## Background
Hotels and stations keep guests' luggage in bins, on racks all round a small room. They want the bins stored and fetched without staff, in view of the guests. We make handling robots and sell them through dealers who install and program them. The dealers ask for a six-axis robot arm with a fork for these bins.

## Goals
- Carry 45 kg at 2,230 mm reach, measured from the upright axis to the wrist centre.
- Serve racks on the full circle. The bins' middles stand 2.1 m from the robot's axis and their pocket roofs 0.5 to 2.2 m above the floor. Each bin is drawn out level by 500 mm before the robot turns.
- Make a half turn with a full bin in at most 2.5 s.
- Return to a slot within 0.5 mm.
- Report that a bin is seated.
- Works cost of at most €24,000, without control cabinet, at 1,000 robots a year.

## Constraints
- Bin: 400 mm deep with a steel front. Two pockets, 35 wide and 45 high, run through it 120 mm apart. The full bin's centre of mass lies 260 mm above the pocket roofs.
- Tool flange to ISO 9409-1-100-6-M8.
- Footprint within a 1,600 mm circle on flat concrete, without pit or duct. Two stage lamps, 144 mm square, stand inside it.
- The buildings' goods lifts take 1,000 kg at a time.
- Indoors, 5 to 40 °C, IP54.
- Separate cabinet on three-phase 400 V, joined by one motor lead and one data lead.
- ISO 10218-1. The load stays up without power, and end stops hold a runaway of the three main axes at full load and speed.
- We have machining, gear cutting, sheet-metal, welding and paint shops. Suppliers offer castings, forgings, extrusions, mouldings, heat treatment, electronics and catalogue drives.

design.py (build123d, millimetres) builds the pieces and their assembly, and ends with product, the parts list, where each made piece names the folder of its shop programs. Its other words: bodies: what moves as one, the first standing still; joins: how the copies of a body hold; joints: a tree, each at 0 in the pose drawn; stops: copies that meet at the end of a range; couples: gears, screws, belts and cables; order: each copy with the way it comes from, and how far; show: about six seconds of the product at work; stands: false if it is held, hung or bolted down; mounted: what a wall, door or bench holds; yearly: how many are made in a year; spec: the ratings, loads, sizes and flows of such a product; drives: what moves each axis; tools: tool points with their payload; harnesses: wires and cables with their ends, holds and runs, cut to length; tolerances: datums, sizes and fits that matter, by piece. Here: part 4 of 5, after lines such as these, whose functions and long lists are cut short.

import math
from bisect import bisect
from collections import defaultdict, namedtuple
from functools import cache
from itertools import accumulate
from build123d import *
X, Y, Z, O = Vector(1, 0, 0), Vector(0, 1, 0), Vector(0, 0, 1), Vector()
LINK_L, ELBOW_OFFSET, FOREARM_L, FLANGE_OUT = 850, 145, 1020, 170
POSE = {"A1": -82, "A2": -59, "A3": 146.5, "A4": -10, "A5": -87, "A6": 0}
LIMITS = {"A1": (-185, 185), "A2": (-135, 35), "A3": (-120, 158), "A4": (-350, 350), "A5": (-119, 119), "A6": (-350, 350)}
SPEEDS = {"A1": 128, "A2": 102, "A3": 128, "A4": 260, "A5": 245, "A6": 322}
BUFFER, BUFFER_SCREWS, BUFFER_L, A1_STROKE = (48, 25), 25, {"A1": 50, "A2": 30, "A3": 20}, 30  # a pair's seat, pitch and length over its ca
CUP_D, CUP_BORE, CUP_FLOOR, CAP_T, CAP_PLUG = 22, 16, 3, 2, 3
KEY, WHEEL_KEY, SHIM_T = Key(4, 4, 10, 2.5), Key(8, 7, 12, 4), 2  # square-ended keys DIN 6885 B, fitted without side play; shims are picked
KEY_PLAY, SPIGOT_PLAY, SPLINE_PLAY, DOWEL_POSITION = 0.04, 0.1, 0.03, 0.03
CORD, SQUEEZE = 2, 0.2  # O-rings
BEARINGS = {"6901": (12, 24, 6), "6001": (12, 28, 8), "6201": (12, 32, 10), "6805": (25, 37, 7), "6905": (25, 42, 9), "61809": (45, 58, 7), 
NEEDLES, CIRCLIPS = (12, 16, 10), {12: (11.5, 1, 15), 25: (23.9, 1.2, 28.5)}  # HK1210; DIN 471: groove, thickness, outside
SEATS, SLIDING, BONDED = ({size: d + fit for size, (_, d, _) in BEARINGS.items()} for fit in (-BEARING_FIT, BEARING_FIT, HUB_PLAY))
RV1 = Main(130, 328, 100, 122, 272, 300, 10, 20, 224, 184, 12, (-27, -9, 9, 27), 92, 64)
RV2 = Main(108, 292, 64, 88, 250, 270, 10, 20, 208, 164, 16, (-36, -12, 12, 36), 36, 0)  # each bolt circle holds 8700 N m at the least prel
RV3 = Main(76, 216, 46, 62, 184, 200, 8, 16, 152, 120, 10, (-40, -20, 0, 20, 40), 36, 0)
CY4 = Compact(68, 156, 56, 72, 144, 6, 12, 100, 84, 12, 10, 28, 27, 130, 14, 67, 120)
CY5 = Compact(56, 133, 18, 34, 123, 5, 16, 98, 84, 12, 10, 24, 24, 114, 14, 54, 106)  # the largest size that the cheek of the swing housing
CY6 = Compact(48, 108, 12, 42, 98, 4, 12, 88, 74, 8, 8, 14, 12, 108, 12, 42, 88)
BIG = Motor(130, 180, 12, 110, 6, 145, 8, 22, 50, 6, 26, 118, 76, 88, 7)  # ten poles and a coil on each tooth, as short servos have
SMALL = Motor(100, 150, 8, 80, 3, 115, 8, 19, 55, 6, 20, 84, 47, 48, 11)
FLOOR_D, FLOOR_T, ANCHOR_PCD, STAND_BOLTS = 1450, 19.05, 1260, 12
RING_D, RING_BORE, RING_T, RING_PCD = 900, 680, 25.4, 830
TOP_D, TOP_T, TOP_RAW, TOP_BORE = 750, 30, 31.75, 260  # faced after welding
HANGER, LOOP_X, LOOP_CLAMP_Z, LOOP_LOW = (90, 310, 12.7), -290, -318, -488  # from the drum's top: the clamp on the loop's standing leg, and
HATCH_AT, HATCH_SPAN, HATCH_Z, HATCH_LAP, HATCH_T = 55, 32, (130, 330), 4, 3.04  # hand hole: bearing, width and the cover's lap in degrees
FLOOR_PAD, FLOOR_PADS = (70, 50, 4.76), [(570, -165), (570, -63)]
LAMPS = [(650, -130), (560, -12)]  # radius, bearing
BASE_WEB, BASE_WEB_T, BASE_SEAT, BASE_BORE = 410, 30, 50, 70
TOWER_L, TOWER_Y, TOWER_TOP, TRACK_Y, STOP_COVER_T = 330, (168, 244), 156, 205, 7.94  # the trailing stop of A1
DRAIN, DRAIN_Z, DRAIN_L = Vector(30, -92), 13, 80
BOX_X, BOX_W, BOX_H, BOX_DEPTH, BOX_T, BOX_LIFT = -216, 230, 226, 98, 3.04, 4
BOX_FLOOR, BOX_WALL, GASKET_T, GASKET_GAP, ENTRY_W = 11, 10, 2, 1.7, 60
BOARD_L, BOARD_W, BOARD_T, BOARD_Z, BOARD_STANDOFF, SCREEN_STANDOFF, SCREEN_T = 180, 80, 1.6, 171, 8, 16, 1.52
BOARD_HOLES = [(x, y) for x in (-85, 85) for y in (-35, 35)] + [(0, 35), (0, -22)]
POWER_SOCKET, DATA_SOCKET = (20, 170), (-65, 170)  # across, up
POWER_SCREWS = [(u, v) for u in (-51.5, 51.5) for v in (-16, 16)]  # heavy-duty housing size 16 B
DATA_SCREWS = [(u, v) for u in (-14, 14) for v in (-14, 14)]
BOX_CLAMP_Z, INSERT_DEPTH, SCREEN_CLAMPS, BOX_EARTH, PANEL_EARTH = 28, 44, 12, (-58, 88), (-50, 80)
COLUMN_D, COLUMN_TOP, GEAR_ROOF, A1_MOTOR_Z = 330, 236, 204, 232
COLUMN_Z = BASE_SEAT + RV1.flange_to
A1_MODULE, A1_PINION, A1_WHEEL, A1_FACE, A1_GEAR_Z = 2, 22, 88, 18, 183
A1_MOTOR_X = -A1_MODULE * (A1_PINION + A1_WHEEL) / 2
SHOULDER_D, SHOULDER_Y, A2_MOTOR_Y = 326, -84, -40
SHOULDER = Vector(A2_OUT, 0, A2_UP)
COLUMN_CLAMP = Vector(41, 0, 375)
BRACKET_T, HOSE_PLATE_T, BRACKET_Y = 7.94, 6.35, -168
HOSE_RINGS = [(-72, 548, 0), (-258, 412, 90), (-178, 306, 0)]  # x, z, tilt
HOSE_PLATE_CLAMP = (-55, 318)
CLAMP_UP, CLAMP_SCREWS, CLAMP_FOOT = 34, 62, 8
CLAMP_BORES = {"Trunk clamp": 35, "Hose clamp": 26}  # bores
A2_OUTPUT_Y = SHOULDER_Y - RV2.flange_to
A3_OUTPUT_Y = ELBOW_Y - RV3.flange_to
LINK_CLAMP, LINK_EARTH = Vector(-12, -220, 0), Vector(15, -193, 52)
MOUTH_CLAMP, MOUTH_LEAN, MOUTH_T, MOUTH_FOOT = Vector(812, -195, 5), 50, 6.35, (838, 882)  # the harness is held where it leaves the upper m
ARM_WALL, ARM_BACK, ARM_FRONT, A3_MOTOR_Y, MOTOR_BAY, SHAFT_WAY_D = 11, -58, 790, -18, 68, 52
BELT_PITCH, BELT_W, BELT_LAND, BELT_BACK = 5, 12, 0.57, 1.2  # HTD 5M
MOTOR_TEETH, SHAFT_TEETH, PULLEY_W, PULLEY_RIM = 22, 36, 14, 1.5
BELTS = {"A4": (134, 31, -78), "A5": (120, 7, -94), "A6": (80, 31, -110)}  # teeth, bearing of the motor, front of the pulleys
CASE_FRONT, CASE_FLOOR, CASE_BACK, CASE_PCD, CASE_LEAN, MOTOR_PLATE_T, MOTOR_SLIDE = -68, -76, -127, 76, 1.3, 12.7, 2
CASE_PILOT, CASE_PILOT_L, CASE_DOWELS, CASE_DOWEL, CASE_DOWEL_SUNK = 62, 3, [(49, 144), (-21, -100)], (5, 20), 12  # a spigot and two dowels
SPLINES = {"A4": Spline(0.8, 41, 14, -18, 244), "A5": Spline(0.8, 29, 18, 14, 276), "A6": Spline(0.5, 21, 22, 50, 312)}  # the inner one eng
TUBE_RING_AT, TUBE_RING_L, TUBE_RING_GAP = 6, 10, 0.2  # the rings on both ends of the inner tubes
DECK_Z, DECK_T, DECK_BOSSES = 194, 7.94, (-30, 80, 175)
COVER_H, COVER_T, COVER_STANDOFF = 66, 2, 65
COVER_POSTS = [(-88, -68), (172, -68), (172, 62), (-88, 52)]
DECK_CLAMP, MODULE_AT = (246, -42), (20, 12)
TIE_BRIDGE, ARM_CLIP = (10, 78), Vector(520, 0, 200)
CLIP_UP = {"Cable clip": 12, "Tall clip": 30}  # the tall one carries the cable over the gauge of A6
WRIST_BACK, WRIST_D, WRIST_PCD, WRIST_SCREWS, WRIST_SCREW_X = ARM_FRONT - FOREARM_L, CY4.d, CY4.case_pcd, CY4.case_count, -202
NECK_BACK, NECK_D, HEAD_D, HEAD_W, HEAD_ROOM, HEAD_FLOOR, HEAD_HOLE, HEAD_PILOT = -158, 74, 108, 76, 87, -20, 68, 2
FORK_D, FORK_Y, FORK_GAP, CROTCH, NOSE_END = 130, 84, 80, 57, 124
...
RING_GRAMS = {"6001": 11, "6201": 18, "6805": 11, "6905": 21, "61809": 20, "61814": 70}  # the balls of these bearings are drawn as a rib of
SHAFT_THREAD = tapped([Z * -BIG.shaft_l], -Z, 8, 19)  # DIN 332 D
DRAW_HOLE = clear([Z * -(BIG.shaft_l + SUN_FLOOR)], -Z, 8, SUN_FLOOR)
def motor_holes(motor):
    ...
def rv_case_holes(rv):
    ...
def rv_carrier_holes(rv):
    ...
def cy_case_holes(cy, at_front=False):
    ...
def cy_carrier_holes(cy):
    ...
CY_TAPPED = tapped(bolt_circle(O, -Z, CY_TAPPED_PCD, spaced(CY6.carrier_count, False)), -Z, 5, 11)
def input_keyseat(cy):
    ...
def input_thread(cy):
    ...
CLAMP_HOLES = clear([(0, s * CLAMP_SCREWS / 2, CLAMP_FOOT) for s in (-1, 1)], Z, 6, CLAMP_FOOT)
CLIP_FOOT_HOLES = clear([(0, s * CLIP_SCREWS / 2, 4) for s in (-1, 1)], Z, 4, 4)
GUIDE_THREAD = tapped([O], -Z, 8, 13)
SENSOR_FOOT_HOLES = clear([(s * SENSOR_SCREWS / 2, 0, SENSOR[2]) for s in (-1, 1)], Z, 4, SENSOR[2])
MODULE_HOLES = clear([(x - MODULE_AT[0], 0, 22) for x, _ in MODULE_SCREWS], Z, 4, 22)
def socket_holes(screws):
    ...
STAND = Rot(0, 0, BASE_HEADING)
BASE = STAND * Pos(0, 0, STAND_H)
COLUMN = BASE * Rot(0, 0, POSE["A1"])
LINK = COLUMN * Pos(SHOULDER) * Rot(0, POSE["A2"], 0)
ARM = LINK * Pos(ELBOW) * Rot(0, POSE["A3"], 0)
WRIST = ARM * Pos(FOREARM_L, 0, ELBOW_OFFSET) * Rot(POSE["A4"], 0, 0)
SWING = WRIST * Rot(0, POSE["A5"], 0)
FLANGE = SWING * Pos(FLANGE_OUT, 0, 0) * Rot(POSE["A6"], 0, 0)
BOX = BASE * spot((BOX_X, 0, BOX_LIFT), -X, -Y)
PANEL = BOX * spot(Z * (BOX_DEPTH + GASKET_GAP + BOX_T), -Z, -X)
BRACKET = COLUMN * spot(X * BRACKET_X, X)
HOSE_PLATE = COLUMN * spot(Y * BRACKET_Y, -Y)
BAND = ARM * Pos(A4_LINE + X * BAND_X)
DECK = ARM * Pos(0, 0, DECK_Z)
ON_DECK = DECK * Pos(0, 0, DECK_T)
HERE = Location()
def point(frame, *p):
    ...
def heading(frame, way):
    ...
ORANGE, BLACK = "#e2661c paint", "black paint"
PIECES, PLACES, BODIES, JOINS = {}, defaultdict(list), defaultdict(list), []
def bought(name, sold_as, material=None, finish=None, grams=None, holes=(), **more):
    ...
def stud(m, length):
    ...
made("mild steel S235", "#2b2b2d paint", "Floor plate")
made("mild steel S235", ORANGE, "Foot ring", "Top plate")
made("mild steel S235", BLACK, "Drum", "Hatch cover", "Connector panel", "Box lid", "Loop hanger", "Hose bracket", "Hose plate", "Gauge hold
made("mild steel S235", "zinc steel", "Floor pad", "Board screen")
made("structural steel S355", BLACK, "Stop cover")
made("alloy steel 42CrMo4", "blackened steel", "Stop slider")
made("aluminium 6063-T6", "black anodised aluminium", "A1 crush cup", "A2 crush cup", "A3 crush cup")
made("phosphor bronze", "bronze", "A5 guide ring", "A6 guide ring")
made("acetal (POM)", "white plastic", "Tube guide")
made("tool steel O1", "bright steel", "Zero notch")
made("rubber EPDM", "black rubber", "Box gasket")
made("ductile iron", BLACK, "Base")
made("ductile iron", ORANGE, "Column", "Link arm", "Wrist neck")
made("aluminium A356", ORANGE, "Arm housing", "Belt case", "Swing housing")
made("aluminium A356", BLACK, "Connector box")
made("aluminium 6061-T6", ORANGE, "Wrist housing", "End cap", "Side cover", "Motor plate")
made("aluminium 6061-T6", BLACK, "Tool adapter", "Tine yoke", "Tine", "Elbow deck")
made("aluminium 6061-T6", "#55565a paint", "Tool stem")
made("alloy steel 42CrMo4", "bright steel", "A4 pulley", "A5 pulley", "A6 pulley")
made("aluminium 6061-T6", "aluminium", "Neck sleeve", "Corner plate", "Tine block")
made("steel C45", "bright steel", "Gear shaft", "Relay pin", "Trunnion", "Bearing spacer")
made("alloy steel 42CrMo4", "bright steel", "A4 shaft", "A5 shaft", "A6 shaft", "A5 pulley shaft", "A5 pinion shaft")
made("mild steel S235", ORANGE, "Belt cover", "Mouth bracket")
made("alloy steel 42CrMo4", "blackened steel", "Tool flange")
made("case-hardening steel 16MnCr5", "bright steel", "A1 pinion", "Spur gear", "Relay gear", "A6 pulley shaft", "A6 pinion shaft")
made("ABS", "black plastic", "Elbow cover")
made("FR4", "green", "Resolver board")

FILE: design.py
SERVO_PARTS = {"housing": ("aluminium", BLACK), "stator": ("electrical steel", "copper"), "rotor": ("steel", "bright steel"), "front bearing": ("bearing steel", "bright steel"),
               "rear bearing": ("bearing steel", "bright steel"), "brake": ("steel", "grey steel"), "resolver": ("steel", "brass")}
for unit, sold_as, weights in (("Main motor", "AC servo motor 130 frame, 400 V, 4 kW, 17 N m and 11 A at stall, 4000 rpm, with 24 V holding brake 20 N m, resolver and oil-tight flange with double-lip FKM shaft seal", (2600, 4600, 2300, 130, 130, 1400, 200)),
                               ("Wrist motor", "AC servo motor 100 frame, 400 V, 1.5 kW, 4.8 N m and 4.2 A at stall, 5000 rpm, with 24 V holding brake 5 N m and resolver", (1150, 1900, 950, 70, 70, 700, 150))):
    for (part, look), grams in zip(SERVO_PARTS.items(), weights):
        bought(f"{unit} {part}", sold_as, *look, grams, SHAFT_THREAD * (f"{unit} {part}" == "Main motor rotor"))
bought("Main motor shaft seal", PIECES["Main motor housing"]["bought"], "rubber FKM", "black rubber", 9)
RV_PARTS = ("case", "carrier", "seal", "front bearing", "rear bearing", "front disc", "rear disc", "crank", "input gear")
RATIO = {"A1": 37, "A2": 221, "A3": 161, "A4": 63, "A5": 47, "A6": 47}
for axis, rv, rated, weights in (("A1", RV1, 3100, (16500, 14500, 90, 2100, 900, 4800, 4800, 1000, 3000, 25)), ("A2", RV2, 3700, (12000, 12500, 80, 1500, 800, 3800, 3800, 900, 260)),
                                 ("A3", RV3, 1225, (4200, 5000, 60, 500, 600, 900, 900, 380, 260))):
    for part, grams in zip((*RV_PARTS, "circlip"), weights):
        bought(f"{axis} reducer {part}", f"cycloidal reducer, {'hollow, ' * bool(rv.bore)}{rv.flange_d} flange, {RATIO[axis]} to 1, {rated} N m", "rubber FKM" if part == "seal" else "alloy steel",
               {"case": ORANGE if rv is RV3 else BLACK, "seal": "black rubber"}.get(part, "bright steel"), grams, rv_carrier_holes(rv) * (part == "carrier"))
CY_PARTS = ("case", "carrier", "discs", "eccentric")
for unit, axis, cy, rated, weights in (("A4 reducer", "A4", CY4, 360, (1600, 2500, 1600, 480)), ("A5 reducer", "A5", CY5, 245, (850, 1650, 950, 650)), ("Wrist reducer", "A6", CY6, 200, (700, 1350, 450, 230))):
    for part, grams in zip(CY_PARTS, weights):
        bought(f"{unit} {part}", f"cycloidal reducer, {'hollow splined' if cy is CY4 else 'keyed'} input, {cy.d} across, {RATIO[axis]} to 1, {rated} N m rated, {2.5 * rated:.0f} to start and stop", "alloy steel",
               {"case": ORANGE, "carrier": "blackened steel"}.get(part, "bright steel"), grams, {"carrier": CY_TAPPED * (cy is CY6), "eccentric": input_thread(cy)}.get(part, ()))
for name, gear, grams in (("A5 bevel pinion", A5_PINION, 110), ("A5 bevel wheel", A5_WHEEL, 160), ("Mitre gear", MITRE, 30)):
    bought(name, f"bevel gear, module {gear.module}, {gear.teeth} teeth, case-hardened, bored {gear.bore}, keyway", "case-hardening steel", "bright steel", grams)
for size, (bore, d, w) in BEARINGS.items():  # sealed, with clearance C3
    for ring in ("inner", "outer"):
        if grams := RING_GRAMS.get(size):
            bought(f"Bearing {size} {ring} ring", f"sealed ball bearing {size}-2RS C3, {bore} x {d} x {w}", "bearing steel", "bright steel", grams)
        else:
            bought(f"Bearing {size} {ring} ring", f"BEARING {size}")
for part, grams in (("cup", 2.5), ("needles", 2)):
    bought(f"Needle bearing {part}", "needle roller bearing HK1210, 12 x 16 x 10", "bearing steel", "bright steel", grams)
for d, (groove, t, _) in CIRCLIPS.items():
    bought(f"Circlip {d}", f"shaft circlip DIN 471 {d} x {t}, groove {groove} x {t + 0.1:.1f}", "spring steel", "blackened steel", round(0.1 * d - 0.7, 1), flexible=True)
for axis, (teeth, _, _) in BELTS.items():
    bought(f"{axis} belt", f"timing belt HTD 5M, high-power grade with aramid cords, {BELT_W} wide, endless, {teeth * BELT_PITCH} long, {teeth} teeth", "rubber", "black rubber", round(0.2 * teeth), flexible=True)
bought("Motor pulley", f"timing pulley HTD 5M, {MOTOR_TEETH} teeth, {BELT_W} mm belt, bored {SMALL.shaft}, keyway, two set screw holes", "steel", "bright steel", 110, PULLEY_HOLES)
KEY_NAMES = {KEY: "Key", WHEEL_KEY: "Wheel key"}
for size, grams in ((KEY, 1.3), (WHEEL_KEY, 5.3)):
    bought(KEY_NAMES[size], f"parallel key DIN6885 B {size.w} x {size.h} x {size.length}, steel C45", "steel", "bright steel", grams)
bought("End washer", "shaft end washer 4.3 x 16 x 1.5", "steel", "blackened steel", 2.2)
bought("Wheel washer", "shaft end washer 4.3 x 28 x 2", "steel", "blackened steel", 9.4)
bought("Tube seal", "radial shaft seal 72 x 90 x 10, FKM", "rubber FKM", "black rubber", 35)
bought("Anchor", "bonded floor anchor M16 with washer and nut", "steel", "blackened steel", 120)
bought("Base bolt", "ISO4017 M20x55")
bought("Base washer", "ISO7089 M20")
bought("Base dowel", "ISO2338 12x30")
bought("Case dowel", "ISO2338 {}x{}".format(*CASE_DOWEL))
bought("Diamond pin", "relieved dowel pin 12 m6 x 30, hardened and ground", "steel", "bright steel", 24)
bought("Elbow washer", "hardened washer, small series, 10.5 x 18 x 2", "steel", "blackened steel", 2.6)
bought("Cable entry", "split cable entry with sealing inserts, IP54", "rubber EPDM", "black rubber", 70)
bought("Screen standoff", f"hexagon standoff M3 x {SCREEN_STANDOFF}, male and female", "brass", "brass", 3.5, tapped([Z * SCREEN_STANDOFF], Z, 3, 6), threads=stud(3, 6))
bought("Link washer", "hardened washer, small series, 17 x 28 x 2.5", "steel", "blackened steel", 7.6)
bought("Keeper washer", "large washer 4.3 x 12 x 1", "steel", "zinc steel", 0.8)
bought("Thrust ring", "ground shim 12 x 15 x 2, sold in steps of 0.05", "steel", "bright steel", 1)
bought("Shim ring", "ground shim 25 x 28.5 x 2, sold in steps of 0.05", "steel", "bright steel", 2.3)
for name, length in (("Earth stud", 12), ("Box stud", 20)):
    bought(name, f"earth stud M6 x {length} with serrated collar", "brass", "nickel", 4 + length / 4, threads=stud(6, length) + [{"male": True, "d": 6, "pitch": 1, "from": [0, 0, 3], "to": [0, 0, 12]}])
bought("Panel stud", "STUD M6x16")
bought("Toothed washer", "toothed lock washer DIN 6797 A6.4", "spring steel", "zinc steel", 0.3)
bought("Earth nut", "ISO4032 M6")
bought("Motor washer", "heavy washer DIN 7349, 5.3 x 15 x 2", "steel", "zinc steel", 2.4)
bought("Cover washer", "ISO7089 M6")
bought("Set screw", "ISO4026 M6x8")
bought("Stop buffer", f"push-in bumper, head {CUP_D} x {CAP_T}, for a {CUP_BORE} hole, polyurethane 95 Shore A", "polyurethane rubber", "black rubber", 1.6)
bought("Wrist buffer", "buffer pad 24 x 40 x 10, cast polyurethane 95 Shore A with steel inserts", "polyurethane rubber", "black rubber", 14)
bought("Board standoff", f"hexagon standoff M3 x {BOARD_STANDOFF}, male and female", "brass", "brass", 2, tapped([Z * BOARD_STANDOFF], Z, 3, 6), threads=stud(3, 6))
bought("Cover standoff", "hexagon standoff M6 x 65, male and female", "steel", "zinc steel", 42, tapped([Z * COVER_STANDOFF], Z, 6, 12), threads=stud(6, 9))
for name, bore in CLAMP_BORES.items():
    bought(name, f"hinged harness holder, {bore} bore", "PA6", "black plastic", 40)
for name, up in CLIP_UP.items():
    bought(name, f"hinged cable holder, 9 bore, {up} to its centre", "PA6", "black plastic", 2 + up // 6)
bought("Hose guide", "dress pack guide ring, 56 bore, brass insert M8", "PA6", "black plastic", 150, GUIDE_THREAD)
bought("Strap", "worm-drive band clip 156 with cable saddle", "stainless steel 304", "stainless steel", 70)
bought("Strap saddle", "worm-drive band clip 156 with cable saddle", "PA6", "black plastic", 50)
bought("Bin sensor", "inductive proximity sensor, block, flush, 8 mm range, 24 V PNP, M8 socket", "PBT", "dark grey plastic", 60)
bought("Input module", "CANopen input module, 24 V, two short-circuit-proof M8 inputs, M12 bus with 120 ohm terminator and earthed screen", "PBT", "grey plastic", 140)
for name, *look in (("Power socket", "aluminium", "#2b2b2d paint", 90), ("Power insert", "PC", "grey plastic", 130), ("Screen frame", "steel", "nickel", 30), ("Power plug", "aluminium", "#2b2b2d paint", 320)):
    bought(name, "heavy-duty connector, size 16 B, 40 poles and earth, 500 V, 16 A, with screen frame and EMC hood", *look)
bought("Data socket", "M23 EMC connector, 11 poles and earth to shell, flanged socket and angled plug", "brass", "nickel", 60)
bought("Data plug", "M23 EMC connector, 11 poles and earth to shell, flanged socket and angled plug", "brass", "nickel", 130)
bought("Oil plug", "magnetic screw plug M10 with seal", "steel", "blackened steel", 8, threads=stud(10, 8))
bought("Zero gauge", "mastering gauge cartridge M8 with sprung feeler and cap", "steel", "white plastic", 40, threads=stud(8, 8))
bought("Wrist gauge", "mastering gauge cartridge M6 with sprung feeler and cap", "steel", "white plastic", 5, threads=stud(6, 8))
bought("Stage lamp", "moving-head stage lamp", "ABS", "black plastic", 3400)


# ================================================================ order of assembly
# Screws are of grade 10.9 and go in with thread locker. The gear rooms of A1 to A3 hold oil; those of the wrist hold grease, and its flat joints get liquid sealant.
# Gears and pulleys are keyed and go on cold. Wrist gears that slip on, and the outer rings in the pulleys, are bonded with retaining compound, so that no press acts through balls.
def fit(name, body, *places):
    """Places copies of a piece on a body and gives their names."""
    first = len(PLACES[name]) + 1
    PLACES[name] += places
    copies = [f"{name}-{first + k}" for k in range(len(places))]
    BODIES[body] += copies
    return copies


def put(copies, frame, way, travel):
    return {"put": copies, "from": heading(frame, way), "travel": travel}


def led(copies, frame, *moves):
    return {"put": copies, "path": [heading(frame, Vector(m)) for m in moves]}


def place(name, body, frame, way=Z, travel=60, on=None, by="press"):
    copies = fit(name, body, frame)
    if on:
        JOINS.append([copies[0], on, by])
    return put(copies, frame, way, travel)


def group(name, steps, frame, way, travel):
    steps[0] = steps[0] if "group" in steps[0] else {"put": steps[0]["put"]}
    return [{"group": name, "steps": steps}, put([f"@{name}"], frame, way, travel)]


def into(name, body, frame, holes, travel=20, lift=0):
    return put(fit(name, body, *[frame * p for p in heads(holes, lift)]), frame, holes[0].way, travel)


def screws(m, length, body, frame, holes):
    bought(f"Screw M{m}x{length}", f"ISO4762 M{m}x{length}")
    return into(f"Screw M{m}x{length}", body, frame, holes, length + 2)


def clinch_nuts(m, frame, holes):
    bought(f"Clinch nut M{m}", f"CLINCH M{m}")
    step = into(f"Clinch nut M{m}", "stand", frame, holes, 10)
    JOINS.extend([nut, "Connector panel-1", "press"] for nut in step["put"])
    return step


def o_ring(bore, body, face):
    """face lies on the mouth of a sealed seat, with z pointing out of it."""
    bought(f"O-ring {bore}", f"ORING {bore}x{CORD}")
    return place(f"O-ring {bore}", body, face * Pos(0, 0, -0.85 * CORD), Z, 20)


def keepers(frame, holes):
    return [into("Keeper washer", "swing", frame, holes), screws(4, 10, "swing", frame * Pos(holes[0].way), holes)]


def bearing(size, frame, shaft, housing, travel=40):
    """shaft and housing are each a body, the copy that the ring is joined to, if it is, and how, if not pressed; the bearing comes in from +z."""
    rings = []
    for ring, (body, seat, *by) in (("inner", shaft), ("outer", housing)):
        rings += fit(f"Bearing {size} {ring} ring", body, frame)
        JOINS.extend([[rings[-1], seat, *(by or ["press"])]] * bool(seat))
    return put(rings, frame, Z, travel)


def last(name):
    return f"{name}-{len(PLACES[name])}"


def key(body, shaft, seat):
    return place(KEY_NAMES[seat.key], body, PLACES[shaft][-1] * spot(seat.at, seat.way, Z), Z, 10, on=last(shaft))


def end_screw(body, face, washer="End washer", t=1.5):
    return [place(washer, body, face, Z, 20), screws(4, 10, body, face, clear([Z * t], Z, 4, t))]


def needle_bearing(shaft, tip):
    cup, needles = (fit(f"Needle bearing {part}", "A5 shaft", tip * Pos(0, 0, -NEEDLES[2] - 0.5))[0] for part in ("cup", "needles"))
    JOINS.append([cup, shaft, "press"])
    return put([cup, needles], tip, Z, 20)


def buffers(axis, body, frame, seats):
    steps = []
    for pair in (frame * seat.location for seat in seats):
        cups = fit(f"{axis} crush cup", body, *[pair * p for p in heads(BUFFER_HOLES, -CUP_FLOOR)])
        caps = into("Stop buffer", body, pair, BUFFER_HOLES, 8, BUFFER_L[axis] - CAP_T - CUP_FLOOR)
        JOINS.extend([cap, cup, "press"] for cap, cup in zip(caps["put"], cups))
        steps += [put(cups, pair, Z, 20), screws(5, 12, body, pair, BUFFER_HOLES) | {"travel": BUFFER_L[axis] + 12}, caps]
    return steps


def zero_notch(body, piece, holes, across):
    """across is the way that the feeler passes over it."""
    return place("Zero notch", body, PLACES[piece][0] * spot(holes[0].at, holes[0].way, across.normalized()), Z, 12, on=f"{piece}-1")


MOTORS = {}


def motor_unit(axis, motor, body, frame):
    unit = "Main motor" if motor is BIG else "Wrist motor"
    copies = {part: fit(f"{unit} {part}", f"{axis} rotor" if part == "rotor" else body, frame)[0] for part in [*SERVO_PARTS, *["shaft seal"] * (motor is BIG)]}
    MOTORS[axis] = (motor, frame, copies)
    return put(list(copies.values()), frame, Z, 130)


def main_unit(axis, frame, case_body, carrier_body, input_body):
    bodies = {"carrier": carrier_body, "front disc": carrier_body, "rear disc": carrier_body, "crank": carrier_body, "input gear": input_body}
    return [c for part in RV_PARTS for c in fit(f"{axis} reducer {part}", bodies.get(part, case_body), *([frame * Rot(0, 0, a) for a in spaced(3)] if part == "crank" else [frame]))]


def coaxial_drive(axis, body, motor, gear):
    """The input gear is keyed to the motor and drawn onto its shaft by a screw; they go in and come out together."""
    drive = [motor_unit(axis, BIG, body, motor), put([gear], motor, -Z, 60), screws(8, 30, f"{axis} rotor", motor, DRAW_HOLE)]
    return [o_ring(BIG.spigot, body, motor), *group(f"{axis} drive", drive, motor, Z, 130), screws(8, 25, body, motor, motor_holes(BIG))]


def wrist_unit(unit, frame, case_body, carrier_body, input_body):
    return [fit(f"{unit} {part}", body, frame)[0] for part, body in zip(CY_PARTS, (case_body, carrier_body, carrier_body, input_body))]


CLAMPS = {"box": BOX * spot((0, BOX_CLAMP_Z, BOX_FLOOR), Z, -Y), "drum": BASE * spot((LOOP_X - CLAMP_UP, 0, LOOP_CLAMP_Z), X, -Z),
          "column": COLUMN * spot(COLUMN_CLAMP, -X, Z), "plate": HOSE_PLATE * Pos(*HOSE_PLATE_CLAMP, HOSE_PLATE_T),
          "link": LINK * spot(LINK_CLAMP, -Y), "mouth": LINK * spot(MOUTH_CLAMP - Z * CLAMP_UP, Z, MOUTH_WAY), "arm": ON_DECK * spot(DECK_CLAMP, Z, Y)}
HOLDS = {}


def hose_clamp(name, body):
    frame = CLAMPS[name]
    step = place("Trunk clamp" if name in ("box", "drum", "column") else "Hose clamp", body, frame, Z, 30)
    HOLDS[name] = {"by": step["put"][0], "at": point(frame, 0, 0, CLAMP_UP), "along": heading(frame, X)}
    return [step, screws(6, 16, body, frame, CLAMP_HOLES)]


def cable_clip(name, body, frame, kind="Cable clip"):
    step = place(kind, body, frame, Z, 20)
    HOLDS[name] = {"by": step["put"][0], "at": point(frame, 0, 0, CLIP_UP[kind]), "along": heading(frame, X)}
    return [step, screws(4, 10, body, frame, CLIP_FOOT_HOLES)]


def pedestal_steps():
    ring = STAND * Pos(0, 0, FLOOR_T)
    return [{"put": fit("Floor plate", "stand", STAND)}, into("Anchor", "stand", STAND, ANCHOR_HOLES, 30),
            *group("pedestal", [place("Top plate", "stand", BASE * Pos(0, 0, -TOP_T)),  # fillet welds all round
                                place("Loop hanger", "stand", BASE * spot((LOOP_X - CLAMP_UP - HANGER[2], 0, -TOP_T), X), -Y, on="Top plate-1", by="weld"),
                                place("Drum", "stand", ring * Pos(0, 0, RING_T), -Z, 350, "Top plate-1", "weld"), place("Foot ring", "stand", ring, -Z, on="Drum-1", by="weld"),
                                *hose_clamp("drum", "stand")], STAND, Z, 80),
            screws(16, 30, "stand", ring, RING_CUTS),
            *[place(name, "stand", BASE * spot(p - Z * 16, Z, p.normalized()), on="Top plate-1") for name, p in zip(("Base dowel", "Diamond pin"), FOOT_DOWELS)],
            *[place("Floor pad", "stand", ring * Rot(0, 0, a) * Pos(r, 0), on="Floor plate-1", by="glue") for r, a in FLOOR_PADS]]


def a1_steps():
    reducer, motor = Pos(0, 0, BASE_SEAT), COLUMN * spot((A1_MOTOR_X, 0, A1_MOTOR_Z), Z, -X)
    unit = main_unit("A1", BASE * reducer, "column", "stand", "A1 gear") + fit("A1 reducer circlip", "stand", BASE * reducer)
    for part in ("case", "input gear"):
        PLACES[f"A1 reducer {part}"] = [COLUMN * reducer * Rot(0, 0, 180 / A1_WHEEL * (part != "case"))]
    bought("O-ring 8", f"ORING 8x{CORD}")
    cover = BASE * Pos(0, 0, TOWER_TOP)
    base = [place("Base", "stand", BASE), zero_notch("stand", "Base", BASE_NOTCH, Y), place("O-ring 8", "stand", BASE * Pos(DRAIN + Z * (BASE_SEAT - CORD * (1 - SQUEEZE) / 2))), into("Oil plug", "stand", BASE, BASE_OIL),
            *group("slider", [place("Stop slider", "A1 stop", BASE), *buffers("A1", "A1 stop", BASE, SLIDER_BUFFERS)], BASE, Z, 40), place("Stop cover", "stand", cover), screws(6, 20, "stand", cover, STOP_COVER_HOLES)]
    column = [place("Column", "column", COLUMN), zero_notch("column", "Column", COLUMN_NOTCH, Y.cross(COLUMN_NOTCH[0].at - SHOULDER)), place("Tube seal", "column", COLUMN * Pos(0, 0, GEAR_ROOF), -Z, on="Column-1"),
              o_ring(RV1.body_d, "column", COLUMN * spot(Z * COLUMN_Z, -Z)), put(unit, BASE, -Z, 80),
              screws(10, 40, "column", COLUMN * reducer, rv_case_holes(RV1)), *group("base", base, BASE, -Z, 200), screws(12, 50, "stand", BASE, A1_CARRIER_HOLES)]
    pinion = motor * Pos(0, 0, A1_GEAR_Z - A1_MOTOR_Z)
    drive = [motor_unit("A1", BIG, "column", motor), place("A1 pinion", "A1 rotor", pinion, -Z, 40), *[into("Set screw", "A1 rotor", pinion, [h]) for h in PINION_HOLES]]
    return [*group("base and column", column, BASE, Z, 80), into("Base washer", "stand", BASE, BASE_BOLT_HOLES), into("Base bolt", "stand", BASE, BASE_BOLT_HOLES, 60, 3),
            *hose_clamp("column", "column"), o_ring(BIG.spigot, "column", motor), *group("A1 drive", drive, motor, Z, 70), screws(8, 25, "column", motor, motor_holes(BIG)),
            *[into("Oil plug", "column", COLUMN, [h]) for h in COLUMN_OIL], into("Zero gauge", "column", COLUMN, COLUMN_GAUGE, 55), *buffers("A2", "column", COLUMN, COLUMN_BUFFERS),
            into("Earth stud", "column", COLUMN, COLUMN_EARTH)]


def a2_steps():
    carrier, motor = LINK * spot(Y * A2_OUTPUT_Y, Y), COLUMN * spot(SHOULDER + Y * A2_MOTOR_Y, Y, -X)
    unit = main_unit("A2", carrier, "column", "link", "A2 rotor")
    case = PLACES["A2 reducer case"][0] = COLUMN * spot(SHOULDER + Y * A2_OUTPUT_Y, Y)
    PLACES["A2 reducer input gear"] = [case * Rot(0, 0, 180)]
    return [o_ring(RV2.body_d, "column", case * spot(Z * RV2.flange_to, -Z)), put(unit[:-1], case, -Z, 60), screws(10, 40, "column", case, rv_case_holes(RV2)), *coaxial_drive("A2", "column", motor, unit[-1]),
            place("Link arm", "link", LINK, -Y, 120), into("Link washer", "link", LINK, A2_CARRIER_HOLES), screws(16, 45, "link", LINK * Pos(0, -2.5, 0), A2_CARRIER_HOLES),
            into("Earth stud", "link", LINK, LINK_EARTH_HOLE), *hose_clamp("link", "link"), into("Zero gauge", "link", LINK, LINK_GAUGE, 55),
            zero_notch("link", "Link arm", LINK_NOTCH, Y.cross(LINK_NOTCH[0].way)), *buffers("A3", "link", LINK, LINK_BUFFERS), screws(8, 10, "link", LINK, LINK_BOLT_HOLES)]


def mitre_shim(frame, body):
    return place("Thrust ring", body, frame * Pos(0, 0, MITRE.back), -Z, 30)


def gear_shaft(frame, body):
    """A shaft with a bearing, a shim and a key on each side of its collar; z runs outward from the apex of its mitre gear."""
    steps = [place("Gear shaft", body, frame)]
    steps += [bearing("6001", frame * spot(Z * z, way), (body, last("Gear shaft")), ("swing", None)) for z, way in zip(COLLAR, (-Z, Z))]
    steps += [mitre_shim(frame, body), place("Thrust ring", body, frame * Pos(0, 0, TRAIN_FLOOR))]
    return group(f"{body} shaft", [*steps, *[key(body, "Gear shaft", seat) for seat in GEAR_SHAFT.cuts[:2]]], frame, Z, 80)


def mitre_gear(frame, body, shaft):
    return [place("Mitre gear", body, frame, -Z, 30, shaft, "glue"), *end_screw(body, frame * spot(Z * MITRE.front, -Z))]

def cartridge_steps():
    """The pinions of A5 and A6 on their shafts, in the neck's sleeve; z runs back from the wrist centre."""
    a5, a6 = WRIST * spot(O, -X, -Y) * Rot(0, 0, 180 / A5_PINION.teeth), WRIST * spot(O, -X, Y)
    on_a5 = ("A5 shaft", "A5 pinion shaft-1")
    inner = [place("A6 pinion shaft", "A6 shaft", a6 * Pos(0, 0, SHAFT_END)), place("Circlip 12", "A6 shaft", a6 * Pos(0, 0, PINION_CLIPS["A6"]), -Z, 30),
             bearing("6901", a6 * spot(Z * PINION_NOSE, -Z), ("A6 shaft", "A6 pinion shaft-1"), ("A5 shaft", "A5 bevel pinion-1"))]
    return [place("A5 pinion shaft", "A5 shaft", a5 * Pos(0, 0, PINION_NOSE)), needle_bearing(on_a5[1], a5 * Pos(0, 0, SPLINES["A5"].front)),
            bearing("6905", a5 * spot(Z * (BEARINGS["6905"][2] - SLEEVE_FRONT), -Z), on_a5, ("wrist", None)), place("Shim ring", "A5 shaft", a5 * Pos(0, 0, A5_PINION.back), -Z, 30),
            key("A5 shaft", "A5 pinion shaft", PINION_SHAFTS["A5"].cuts[0]), place("A5 bevel pinion", "A5 shaft", a5, -Z, 30, on=on_a5[1]),
            place("Neck sleeve", "wrist", WRIST * spot(X * NECK_BACK, X), -Z, 240), bearing("6805", a5 * Pos(0, 0, -NECK_BACK - SLEEVE_FLOORS[0]), on_a5, ("wrist", None), 140),
            place("Circlip 25", "A5 shaft", a5 * Pos(0, 0, PINION_CLIPS["A5"]), Z, 130),
            *group("A6 pinion", inner, a6, -Z, 300), mitre_shim(a6, "A6 shaft"), key("A6 shaft", "A6 pinion shaft", PINION_SHAFTS["A6"].cuts[0]), *mitre_gear(a6, "A6 shaft", "A6 pinion shaft-1")]


def wrist_steps():
    forearm_end = ARM * Pos(FOREARM_L, 0, ELBOW_OFFSET)
    housing, a4, a5, a6 = forearm_end * spot(X * WRIST_BACK, X), spot(X * NECK_BACK, -X), spot(Y * A5_FACE, -Y, -X), spot(X * A6_OUTPUT, -X)
    a4_unit = wrist_unit("A4 reducer", WRIST * a4, "arm", "wrist", "A4 shaft")
    a5_unit = wrist_unit("A5 reducer", WRIST * a5, "swing", "wrist", "A5 input")
    a6_unit = wrist_unit("Wrist reducer", SWING * a6, "swing", "flange", "A6 input")
    turn = 180 + 180 / MITRE.teeth - POSE["A5"]  # of both gear shafts in the swing housing
    trunnion, relay, wheel = SWING * spot(O, Y), SWING * spot(X * (CROSS_X / 2), Y), WRIST * spot(O, -Y, -X)
    idler, cross, last_mitre = trunnion * Rot(0, 0, turn), SWING * spot(X * CROSS_X, Y) * Rot(0, 0, turn), SWING * spot(X * CROSS_X, X) * Rot(0, 0, 180 / MITRE.teeth - turn)
    PLACES["A4 reducer case"], PLACES["A5 reducer case"], PLACES["Wrist reducer eccentric"] = [forearm_end * a4], [SWING * a5], [last_mitre * spot(Z * (A6_OUTPUT - CROSS_X), -Z)]
    cap, cover, flange = SWING * a5 * Pos(0, 0, CY5.case_to), SWING * spot(Y * FORK_Y, Y), FLANGE * spot(-X * FLANGE_T, X)
    holder = SWING * spot(Z * HOLDER_Z, -Z)
    JOINS.append(["Strap-1", "Wrist housing-1", "clamp"])
    steps = [place("Wrist housing", "arm", housing), zero_notch("arm", "Wrist housing", HOUSING_NOTCH, Y), put(fit("Strap", "arm", BAND) + fit("Strap saddle", "arm", BAND), ARM, X, 90),
             put(a4_unit, WRIST, -X, 80), screws(4, 16, "arm", forearm_end * a4, BENCH_HOLES),
             *group("neck", [place("Wrist neck", "wrist", WRIST), bearing("61814", WRIST * spot(Y * (HEAD_W / 2 - 10), Y), ("swing", "Trunnion-1"), ("wrist", "Wrist neck-1")), into("Oil plug", "wrist", WRIST, NECK_OIL),
                             *[step for pad in NECK_PADS for step in (place("Wrist buffer", "wrist", WRIST * pad.location), screws(4, 10, "wrist", WRIST * pad.location, NECK_PAD_HOLES))],
                             zero_notch("wrist", "Wrist neck", NECK_NOTCH, Z), into("Wrist gauge", "wrist", WRIST, NECK_GAUGE), *group("cartridge", cartridge_steps(), WRIST, -X, 170)], WRIST, X, 170),
             screws(6, 70, "wrist", WRIST * a4, cy_carrier_holes(CY4)), place("Swing housing", "swing", SWING, X, 140),
             *group("A5 gear", [{"put": a5_unit}, place("Shim ring", "A5 input", wheel * Pos(0, 0, A5_WHEEL.back), -Z, 30), key("A5 input", "A5 reducer eccentric", input_keyseat(CY5)),
                                place("A5 bevel wheel", "A5 input", wheel, -Z, 30, "A5 reducer eccentric-1", "glue"), *end_screw("A5 input", wheel * spot(Z * A5_WHEEL.front, -Z), "Wheel washer", 2)], WRIST, -Y, 90),
             screws(6, 55, "wrist", WRIST * a5, cy_carrier_holes(CY5)),  # tightened once the trunnion has centred the swing housing
             *group("trunnion", [place("Trunnion", "swing", trunnion), place("Relay pin", "swing", relay, on="Trunnion-1"), *gear_shaft(idler, "A6 idler"), *keepers(trunnion, TRUNNION_KEEPERS),
                                 *mitre_gear(idler, "A6 idler", "Gear shaft-1")], SWING, Y, 90),
             screws(5, 16, "swing", trunnion, TRUNNION_SCREWS), place("End cap", "swing", cap), screws(5, 55, "swing", cap, END_CAP_CUTS)]
    gear, washer, screw = mitre_gear(cross, "A6 cross", "Gear shaft-2")
    steps += [led(gear["put"], SWING, (0, -12, 0), (70, 0, 0)), *gear_shaft(cross, "A6 cross"), *keepers(SWING, SWING_KEEPERS), led(washer["put"], SWING, (0, -4, 0), (70, 0, 0)), screw | {"travel": 100},
              *group("relay", [place("Relay gear", "A6 relay", relay * Rot(0, 0, (180 - turn * SPUR_TEETH) / RELAY_TEETH)),
                               bearing("6001", relay * Pos(0, 0, RELAY_Y), ("swing", "Relay pin-1"), ("A6 relay", "Relay gear-1"))], relay, Z, 30), *end_screw("swing", relay * Pos(0, 0, SPUR_TOP))]
    for body, frame, shaft in (("A6 idler", idler, "Gear shaft-1"), ("A6 cross", cross, "Gear shaft-2")):
        steps += [place("Spur gear", body, frame, on=shaft, by="glue"), *end_screw(body, frame * Pos(0, 0, SPUR_TOP))]
    return [*steps, place("Side cover", "swing", cover), screws(4, 16, "swing", cover, SIDE_COVER_CUTS),
            *group("A6 gear", [{"put": a6_unit}, mitre_shim(last_mitre, "A6 input"), key("A6 input", "Wrist reducer eccentric", input_keyseat(CY6)), *mitre_gear(last_mitre, "A6 input", "Wrist reducer eccentric-1")], SWING, X, 60),
            screws(4, 40, "swing", SWING * a6, cy_case_holes(CY6, True)), place("Tool flange", "flange", flange), screws(5, 16, "flange", flange, FLANGE_HOLES),
            zero_notch("flange", "Tool flange", FLANGE_NOTCH, X), place("Gauge holder", "swing", holder, Z, 20), screws(4, 16, "swing", holder, HOLDER_HOLES), into("Wrist gauge", "swing", holder, HOLDER_GAUGE),
            into("Wrist gauge", "swing", SWING, SWING_GAUGE), *[into("Oil plug", "swing", SWING, [h]) for h in SWING_OIL]]


def wrist_screws():
    """They come in from the side, beside the neck, and then along their grooves."""
    housing = PLACES["Wrist housing"][0]
    copies = screws(6, 40, "arm", housing, HOUSING_HOLES)["put"]
    return [led([copy], housing, Z * 75, (3 * h.at.X, 3 * h.at.Y, 0)) for copy, h in zip(copies, HOUSING_HOLES)]


def on_line(axis, x):
    """On the A4 line, so far ahead of A3, looking forward."""
    name, origin = {"A4": ("A4 reducer eccentric", -NECK_BACK), "A5": ("A5 pinion shaft", PINION_NOSE), "A6": ("A6 pinion shaft", SHAFT_END)}[axis]
    return PLACES[name][0] * spot(Z * (FOREARM_L - origin - x), -Z)


def tube_steps():
    """The tubes are plugged onto the wrist in plain view, and go into the forearm with it."""
    steps = []
    for axis in ("A6", "A5", "A4"):
        name, rear = f"{axis} shaft", on_line(axis, SPLINES[axis].rear - SPLINES[axis].length)
        tube = [place(name, name, rear, -Z, 900)]
        if axis in RING_PROFILES:
            ends = ((TUBE_RING_AT, -Z), (SHAFT_L[axis] - TUBE_RING_AT - TUBE_RING_L, Z))
            tube = group(f"{axis} tube", [*tube, *[place(f"{axis} guide ring", name, rear * Pos(0, 0, z), way, 30, f"{name}-1", "glue") for z, way in ends]], rear, -Z, 900)
        steps += tube
    return steps


def belt_steps():
    """Motors, belts and pulleys are built up on the motor plate in plain view, and go into the belt case as one."""
    wheel = lambda axis, **join: place(f"{axis} pulley", f"{axis} shaft", on_line(axis, BELTS[axis][2]) * spot(O, -Z), -Z, 180, **join)
    belt = lambda axis: place(f"{axis} belt", "arm", ARM * spot(A4_LINE + X * BELTS[axis][2], -X, (WRIST_MOTORS[axis] - A4_LINE).normalized()), -Z, 180)
    plate, on_a5, on_a6 = ARM * spot(X * PLATE_X, X), ("A5 shaft", "A5 pulley shaft-1"), ("A6 shaft", "A6 pulley shaft-1")
    bench = [place("Motor plate", "arm", plate)]
    for axis, across in (("A4", -Z), ("A5", -Y), ("A6", -Z)):
        motor = ARM * spot(WRIST_MOTORS[axis] + X * PLATE_X, -X, across)
        hub = ARM * spot(WRIST_MOTORS[axis] + X * (BELTS[axis][2] - PULLEY_W - PULLEY_RIM), X, across)
        drive = [motor_unit(axis, SMALL, "arm", motor), place("Motor pulley", f"{axis} rotor", hub), *[into("Set screw", f"{axis} rotor", hub, [h]) for h in PULLEY_HOLES]]
        bench += [*group(f"{axis} drive", drive, motor, Z, 70), into("Motor washer", "arm", motor, motor_holes(SMALL)), screws(5, 20, "arm", motor * Pos(Z * 2), motor_holes(SMALL))]
    # Every bearing is pressed by its inner ring; those of the A6 shaft go on from its rear end, away from the needles' track.
    a6 = [place("A6 pulley shaft", "A6 shaft", on_line("A6", TAIL_X)), bearing("6001", on_line("A5", A5_STUB_X) * spot(O, -Z), on_a6, ("A5 shaft", "A5 pulley-1", "glue"), 50),
          place("Thrust ring", "A6 shaft", on_line("A6", BELTS["A6"][2]), -Z), key("A6 shaft", "A6 pulley shaft", PULLEY_SHAFTS["A6"].cuts[0]), wheel("A6", on=on_a6[1]) | {"from": heading(ARM, -X)},
          place("Thrust ring", "A6 shaft", on_line("A6", TAIL_X + BEARINGS["6201"][2]), -Z), bearing("6201", on_line("A6", TAIL_X + BEARINGS["6201"][2]) * spot(O, -Z), on_a6, ("arm", None))]
    a5 = [place("A5 pulley shaft", "A5 shaft", on_line("A5", A5_STUB_X)), needle_bearing(on_a5[1], on_line("A5", SPLINES["A5"].rear)), key("A5 shaft", "A5 pulley shaft", PULLEY_SHAFTS["A5"].cuts[0]),
          wheel("A5", on=on_a5[1]) | {"from": heading(ARM, -X)}, place("Shim ring", "A5 shaft", on_line("A5", NEST_BEARINGS[0] - SHIM_T), Z, 110)]
    rear, front = (bearing("6805", on_line("A5", x), on_a5, ("A4 shaft", "A4 pulley-1", "glue"), 110) for x in NEST_BEARINGS)
    a5 += [rear, place("Bearing spacer", "A5 shaft", on_line("A5", NEST_BEARINGS[1] - SPACER_L), Z, 110), front]
    bench += [belt("A6"), *group("A6 wheel", a6, ARM, X, 70), belt("A5"), *group("A5 wheel", a5, ARM, X, 170), belt("A4"),
              *group("A4 wheel", [wheel("A4"), bearing("61809", on_line("A4", CASE_FLOOR), ("A4 shaft", "A4 pulley-1"), ("arm", None), 70)], ARM, X, 170)]
    dowels = [place("Case dowel", "arm", ARM * spot(h.at + X * CASE_DOWEL_SUNK, -X), Z, 20, on="Belt case-1") for h in CASE_DOWEL_HOLES]
    return [*group("belt case", [place("Belt case", "arm", ARM), *dowels], ARM, -X, 90), screws(6, 25, "arm", ARM, CASE_HOLES),
            *group("wrist drive", bench, ARM, -X, 190), screws(5, 25, "arm", plate, PLATE_HOLES[:3]) | {"travel": 200},
            screws(5, 25, "arm", plate, PLATE_HOLES[3:]), place("Belt cover", "arm", ARM * WINDOW.location, Z, 20), screws(5, 10, "arm", ARM * WINDOW.location, WINDOW_HOLES)]


def arm_steps():
    carrier, motor = LINK * spot(ELBOW + Y * A3_OUTPUT_Y, Y), ARM * spot(Y * A3_MOTOR_Y, Y)
    unit = main_unit("A3", carrier, "arm", "link", "A3 rotor")
    case = PLACES["A3 reducer case"][0] = PLACES["A3 reducer input gear"][0] = ARM * spot(Y * A3_OUTPUT_Y, Y)
    bench = [place("Arm housing", "arm", ARM), o_ring(RV3.body_d, "arm", case * spot(Z * RV3.flange_to, -Z)), put(unit[:-1], case, -Z, 60), screws(8, 30, "arm", case, rv_case_holes(RV3)), into("Oil plug", "arm", ARM, ARM_OIL),
             *coaxial_drive("A3", "arm", motor, unit[-1]), into("Zero gauge", "arm", ARM, ELBOW_GAUGE, 55), into("Earth stud", "arm", ARM, ARM_EARTH),
             place("Tube guide", "arm", ARM * spot(A4_LINE, X), -Z, on="Arm housing-1"), *group("wrist", [*wrist_steps(), *tube_steps()], ARM, X, 900),
             *wrist_screws(), *belt_steps()]
    mouth = LINK * Pos(0, 0, MOUTH_Z)
    return [*group("forearm", bench, ARM, Y, 80), into("Elbow washer", "link", LINK, A3_CARRIER_HOLES), screws(10, 30, "link", LINK * Pos(0, -2, 0), A3_CARRIER_HOLES),
            *group("mouth clamp", [place("Mouth bracket", "link", mouth), *hose_clamp("mouth", "link")], LINK, -Y, 160), screws(6, 16, "link", mouth, MOUTH_HOLES)]


SENSORS = [FLANGE * Pos(SENSOR_AT[0], s * SENSOR_AT[1], STEM_LOW) for s in (-1, 1)]


def fork_steps():
    adapter = FLANGE * spot(O, X) * Rot(0, 0, ADAPTER_TURN)
    bought("Dowel", "ISO2338 8x16")
    steps = [*group("stem", [place("Tool adapter", "flange", adapter), place("Tool stem", "flange", FLANGE, X), screws(8, 30, "flange", adapter, ADAPTER_STEM_HOLES),
                             place("Dowel", "flange", adapter * Pos(ADAPTER_DOWEL - Z * 7), -Z, 20, on="Tool adapter-1")], FLANGE, X, 30),
             screws(8, 30, "flange", adapter, ADAPTER_HOLES), place("Tine yoke", "flange", FLANGE, -Z), screws(8, 30, "flange", FLANGE, STEM_HOLES)]
    for s, sensor in zip((-1, 1), SENSORS):
        tine = FLANGE * Pos(0, s * TINE_GAP / 2, YOKE_LOW)
        side = tine * spot(BLOCK_AT + Y * (s * TINE_W / 2), Y * s)
        steps += [place("Tine", "flange", tine, -Z), screws(8, 40, "flange", tine, TINE_HOLES), place("Bin sensor", "flange", sensor), screws(4, 30, "flange", sensor, SENSOR_FOOT_HOLES),
                  place("Tine block", "flange", side), screws(5, 16, "flange", side, BLOCK_HOLE), screws(5, 10, "flange", FLANGE, YOKE_BOLT_HOLES[s > 0]),
                  screws(5, 10, "flange", tine, tapped([(x, s * TINE_W / 2, z) for x, z in TINE_BOLTS], Y * s, 5, 10))]
    for seat in CORNER_SEATS:
        steps += [place("Corner plate", "flange", FLANGE * seat.location, Z, 20), screws(4, 10, "flange", FLANGE * seat.location, CORNER_HOLES)]
    return [*steps, *cable_clip("adapter", "flange", adapter * spot(TOOL_CLIP, X, Z), "Tall clip"), *cable_clip("forearm", "arm", ARM * Pos(ARM_CLIP))]


BOARD = BOX * Pos(0, BOARD_Z, BOX_FLOOR + BOARD_STANDOFF)
MODULE = ON_DECK * Pos(*MODULE_AT)
EARTHED = ("column", "link", "arm", "stand", "stand")
LAMP_PLACES = [Pos(*polar(r, a), FLOOR_T) * Rot(0, 0, a) for r, a in LAMPS]
POWER, DATA = (PANEL * spot(p, -Z, -X) for p in (POWER_SOCKET, DATA_SOCKET))


def dress_steps():
    guides = [HOSE_PLATE * Pos(x, z, HOSE_PLATE_T) * Rot(0, 0, tilt) for x, z, tilt in HOSE_RINGS]
    plate = [place("Hose plate", "column", HOSE_PLATE), put(fit("Hose guide", "column", *guides), HOSE_PLATE, Z, 30), screws(8, 16, "column", HOSE_PLATE, GUIDE_HOLES), *hose_clamp("plate", "column")]
    return [place("Hose bracket", "column", BRACKET, -Z), screws(8, 20, "column", COLUMN, [h._replace(at=h.at - X * BRACKET_T) for h in BRACKET_HOLES]),
            *group("hose plate", plate, HOSE_PLATE, Z, 40), screws(8, 16, "column", HOSE_PLATE, HOSE_PLATE_HOLES),
            place("Elbow deck", "arm", DECK), screws(8, 20, "arm", DECK, DECK_CUTS[:len(DECK_BOSSES)]), *hose_clamp("arm", "arm"),
            place("Input module", "arm", MODULE), screws(4, 30, "arm", MODULE, MODULE_HOLES), put(fit("Cover standoff", "arm", *[ON_DECK * Pos(*p) for p in COVER_POSTS]), DECK, Z, 20),
            place("Connector box", "stand", BOX), screws(6, 20, "stand", BOX, BOX_FOOT_HOLES[:-1]), place("Box stud", "stand", BOX * Pos(*BOX_EARTH, BOX_FLOOR), Z, 25), *toothed_washers(slice(-1)),
            *hose_clamp("box", "stand"), place("Cable entry", "stand", BOX, Z, 100), put(fit("Board standoff", "stand", *[BOARD * Pos(u, v, -BOARD_STANDOFF) for u, v in BOARD_HOLES]), BOX, Z, 20),
            place("Resolver board", "stand", BOARD, Z, 110), screws(3, 6, "stand", BOARD, clear([(u, v, BOARD_T) for u, v in BOARD_HOLES[4:]], Z, 3, BOARD_T)),
            put(fit("Screen standoff", "stand", *[BOARD * Pos(u, v, BOARD_T) for u, v in BOARD_HOLES[:4]]), BOX, Z, 20)]


def earth_seats():
    """Where the ring terminals lie, each on its toothed washer: column, link arm, forearm, box and panel."""
    return [stud_at * Pos(0, 0, 3.7) for stud_at in PLACES["Earth stud"] + PLACES["Box stud"]] + [PANEL * Pos(*PANEL_EARTH, BOX_T + 0.7)]


def toothed_washers(seats):
    return [place("Toothed washer", body, seat * Pos(0, 0, -0.7), Z, 20) for body, seat in list(zip(EARTHED, earth_seats()))[seats]]


def closing_steps():
    nuts = [place("Earth nut", body, seat * Pos(0, 0, 0.8), Z, 20) for body, seat in zip(EARTHED, earth_seats())]
    panel = [place("Connector panel", "stand", PANEL), clinch_nuts(4, PANEL, SOCKET_NUTS),
             place("Panel stud", "stand", PANEL * Pos(*PANEL_EARTH), -Z, 20, on="Connector panel-1"), *toothed_washers(slice(-1, None)), nuts[-1],
             place("Power socket", "stand", POWER), screws(4, 10, "stand", POWER, socket_holes(POWER_SCREWS)),
             put(fit("Power insert", "stand", POWER) + fit("Screen frame", "stand", POWER), POWER, -Z, 60), place("Data socket", "stand", DATA), screws(4, 10, "stand", DATA, socket_holes(DATA_SCREWS))]
    lamps, cover = fit("Stage lamp", "stand", *LAMP_PLACES), ON_DECK * Pos(0, 0, COVER_STANDOFF + COVER_T - COVER_H)
    JOINS.extend([lamp, "Floor plate-1", "rests"] for lamp in lamps)
    screen, drum = BOARD * Pos(0, 0, BOARD_T + SCREEN_STANDOFF), PLACES["Drum"][0]
    return [*nuts[:-1], place("Board screen", "stand", screen, Z, 90), screws(3, 6, "stand", screen, SCREEN_HOLES), place("Box gasket", "stand", BOX * Pos(0, 0, BOX_DEPTH)),
            *group("panel", panel, BOX, Z, 70), screws(5, 16, "stand", BOX * Pos(0, 0, BOX_DEPTH + GASKET_GAP), PANEL_HOLES), place("Box lid", "stand", BOX * LID.location, Z, 10), screws(5, 10, "stand", BOX * LID.location, LID_HOLES),
            place("Hatch cover", "stand", drum, Vector(polar(1, HATCH_AT))), *[screws(6, 12, "stand", drum, HATCH_HOLES[k:k + 2]) for k in (0, 2)],
            place("Power plug", "stand", POWER), place("Data plug", "stand", DATA),
            place("Elbow cover", "arm", cover, Z, 80), into("Cover washer", "arm", cover, COVER_HOLES), screws(6, 12, "arm", cover * Pos(0, 0, 1.6), COVER_HOLES), put(lamps, HERE, Z, 40)]


ORDER = [*pedestal_steps(), *a1_steps(), *a2_steps(), *arm_steps(), *fork_steps(), *dress_steps(), *closing_steps()]

# Both dowels between belt case and motor plate are round, so their holes are held to a close position.
TOLERANCES = {name: {"features": [{"at": point(HERE, h.at - h.way * h.d), "d": h.d, "position": DOWEL_POSITION} for h in holes if h.reamed]}
              for name, holes in (("Belt case", CASE_DOWEL_HOLES), ("Motor plate", PLATE_CUTS))}


# ================================================================ motion
def hinge(name, on, moves, frame, way, at=O):
    joint = {"name": name, "type": "hinge", "on": on, "moves": moves, "at": point(frame, at), "axis": heading(frame, way)}
    return joint | ({"range": [limit - POSE[name] for limit in LIMITS[name]]} if name in LIMITS else {})


def spinner(body, on, frame, way, at=O):
    return hinge(body, on, body, frame, way, at)

JOINTS = [hinge("A1", "stand", "column", COLUMN, Z, Z * 110), hinge("A2", "column", "link", LINK, Y, Y * -125), hinge("A3", "link", "arm", ARM, Y, Y * -85),
          hinge("A4", "arm", "wrist", WRIST, X, X * -190), hinge("A5", "wrist", "swing", SWING, Y), hinge("A6", "swing", "flange", FLANGE, X, X * -40),
          {"name": "A1 stop", "type": "slide", "on": "stand", "moves": "A1 stop", "at": point(BASE, 0, TRACK_Y, TRACK_Z), "axis": heading(BASE, X), "range": [-SLIDER_TRAVEL, SLIDER_TRAVEL]},  # the column's lug pushes it
          spinner("A1 gear", "column", COLUMN, Z, Z * A1_GEAR_Z), spinner("A4 shaft", "arm", WRIST, -X, X * -190), spinner("A5 shaft", "wrist", WRIST, -X, X * -50),
          spinner("A6 shaft", "wrist", WRIST, -X, X * -28), spinner("A5 input", "swing", SWING, -Y, Y * -60), spinner("A6 idler", "swing", SWING, Y, Y * 40),
          spinner("A6 relay", "swing", SWING, Y, Vector(CROSS_X / 2, SPUR_TOP - 4)), spinner("A6 cross", "swing", SWING, Y, Vector(CROSS_X, 40)), spinner("A6 input", "swing", SWING, X, X * 130),
          *[spinner(f"{axis} rotor", "column" if axis in ("A1", "A2") else "arm", frame, Z, Z * 50) for axis, (_, frame, _) in MOTORS.items()]]


STOPS = [{"joint": "A1 stop", "at": s * SLIDER_TRAVEL, "between": [f"Stop buffer-{k}", "Base-1"]} for k, s in ((1, 1), (3, -1))]


def couple(follows, drive, follower, driver, **how):
    return {"follows": follows, "drive": drive, "between": [follower, driver], **how}


COUPLES = [couple("A1 gear", "A1", "A1 reducer input gear-1", "A1 reducer carrier-1", ratio=-RATIO["A1"], unit=True),
           couple("A1 rotor", "A1 gear", "A1 pinion-1", "A1 reducer input gear-1", ratio=-A1_WHEEL / A1_PINION),
           couple("A2 rotor", "A2", "A2 reducer input gear-1", "A2 reducer carrier-1", ratio=RATIO["A2"], unit=True),
           couple("A3 rotor", "A3", "A3 reducer input gear-1", "A3 reducer carrier-1", ratio=-RATIO["A3"], unit=True),
           couple("A4 shaft", "A4", "A4 reducer eccentric-1", "A4 reducer carrier-1", ratio=RATIO["A4"], unit=True),
           couple("A5 input", "A5", "A5 reducer eccentric-1", "A5 reducer carrier-1", ratio=-RATIO["A5"], unit=True),
           couple("A5 shaft", "A5 input", "A5 bevel pinion-1", "A5 bevel wheel-1", ratio=-A5_WHEEL.teeth / A5_PINION.teeth * (1 + 1 / RATIO["A5"])),  # the reducer's case swings too
           couple("A6 input", "A6", "Wrist reducer eccentric-1", "Wrist reducer carrier-1", ratio=-RATIO["A6"], unit=True),
           couple("A6 cross", "A6 input", "Mitre gear-3", "Mitre gear-4", ratio=-1),
           couple("A6 relay", "A6 cross", "Relay gear-1", "Spur gear-2", ratio=-SPUR_TEETH / RELAY_TEETH),
           couple("A6 idler", "A6 relay", "Spur gear-1", "Relay gear-1", ratio=-RELAY_TEETH / SPUR_TEETH),
           couple("A6 shaft", "A6 idler", "Mitre gear-1", "Mitre gear-2", ratio=-1),
           *[couple(f"{axis} rotor", f"{axis} shaft", f"Motor pulley-{k}", f"{axis} pulley-1", belt=f"{axis} belt-1") for k, axis in enumerate(BELTS, 1)]]
# A5 is rated as its reducer is. A bin of 35 kg on the level fork stays within that; the full load asks 302 N m, which halves the reducer's life while it is carried.
TORQUES = {"A1": (2000, 4500), "A2": (3000, 6000), "A3": (1225, 2400), "A4": (330, 660), "A5": (245, 610), "A6": (130, 260)}  # N m, rated and peak
PASSES = {"A5": "A4", "A6": "A5"}  # the drive runs through that joint, and the controller makes up for it; the couples give each axis alone
DRIVES = [{"joint": axis, "by": [MOTORS[axis][2]["stator"], MOTORS[axis][2]["rotor"]], "rated": rated, "peak": peak, "speed": SPEEDS[axis], "brake": True}
          | ({"with": PASSES[axis]} if axis in PASSES else {}) for axis, (rated, peak) in TORQUES.items()]

SHOW = [{"move": {"A2": 19, "A3": -42, "A4": 10, "A5": 23}, "seconds": 1.2},
        {"move": {"A2": -14, "A3": -4, "A4": 10, "A5": 18}, "seconds": 1},
        {"move": {"A1": 190, "A2": -30, "A3": -30, "A4": -30, "A5": 53, "A6": 35}, "seconds": 2},
        {"move": {"A1": 184, "A2": -2, "A3": -63, "A4": -27, "A5": 59, "A6": 34}, "seconds": 1},
        {"move": {"A1": 190, "A2": -30, "A3": -29, "A4": -29, "A5": 52, "A6": 34}, "seconds": 0.8},
        {"move": dict.fromkeys(POSE, 0), "seconds": 2}]


# ================================================================ wiring
# The cabinet, which is left out, holds the six servo amplifiers, the brake outputs and the stop circuit, which cuts both.
# Rails: 3 x 400 V from each amplifier, 11 A for A1 and A2, 6.5 A for A3 and 4.2 A for A4 to A6; 24 V, 1 A to each brake; 24 V, 0.5 A for the resolver board; 24 V, 0.5 A for the input module.
# The cabinet fuses each rail. Earth goes to studs in the panel, in box and base, in the column, in the link arm and in the forearm.
# Each phase of A1 to A3 is a screened single core, and each wrist motor has a screened cable; the brakes have plain cores.
# Every motor screen is earthed at both ends: on the screen frame of the power insert, and on the shell of the motor's plug.
# Each resolver and thermistor goes in four twisted pairs to the resolver board, where the screen's drain wire is earthed.
# The trunk is clamped untwisted with A1 in the middle of its range; the 725 mm that lie on the axis take 255 degrees a metre, and its stiffest cable bears 290.
# Data socket: pins 1 to 4 are the supply and the RS-485 line of the resolver board alone. Pins 5 to 9 are screen, supply and CAN pair of the input module, which reads both bin sensors.
# Each line ends in a terminator, here and in the cabinet. Pin 5 is the socket's earth contact, which its shell joins to the panel; the module earths the screen through its mounting screws.
PHASES, BRAKE_CORES, FIRST_SCREEN = (("U", "brown"), ("V", "black"), ("W", "grey")), (("BRAKE+", "red"), ("BRAKE-", "blue")), 42  # the screen frame's clamps are numbered on from the contacts
BUS_CORES = (("BUS SCREEN", "black"), ("+24V IO", "red"), ("0V IO", "brown"), ("CAN H", "white"), ("CAN L", "blue"))  # in the order of the M12 plug of CiA 303-1
MOTOR_PINS = (1, 2, 6, 3, 4, 5)  # U, V, W, earth and brake in a six-pole servo plug, whose third contact leads and is bonded to the shell
SENSOR_CORES = (("+24V IO", "1", "brown"), ("0V IO", "3", "blue"), ("BIN{}", "4", "black"))  # the three-pole M8 plug of IEC 60947-5-2
SIGNAL_COLOURS = ("white", "brown", "green", "yellow", "grey", "pink", "blue", "red", "black")


def end(on, by, frame, at, way, **more):
    return {"on": on, "by": by, "at": point(frame, Vector(at)), "out": heading(frame, way), **more}


def via(frame, *points):
    return [point(frame, *p) for p in points]


def signal_cable(kind, start, stop, nets):
    return {"kind": kind, "from": start, "to": stop, "cores": [[net, str(k + 1), str(k + 1), SIGNAL_COLOURS[k], 0.2] for k, net in enumerate(nets)]}
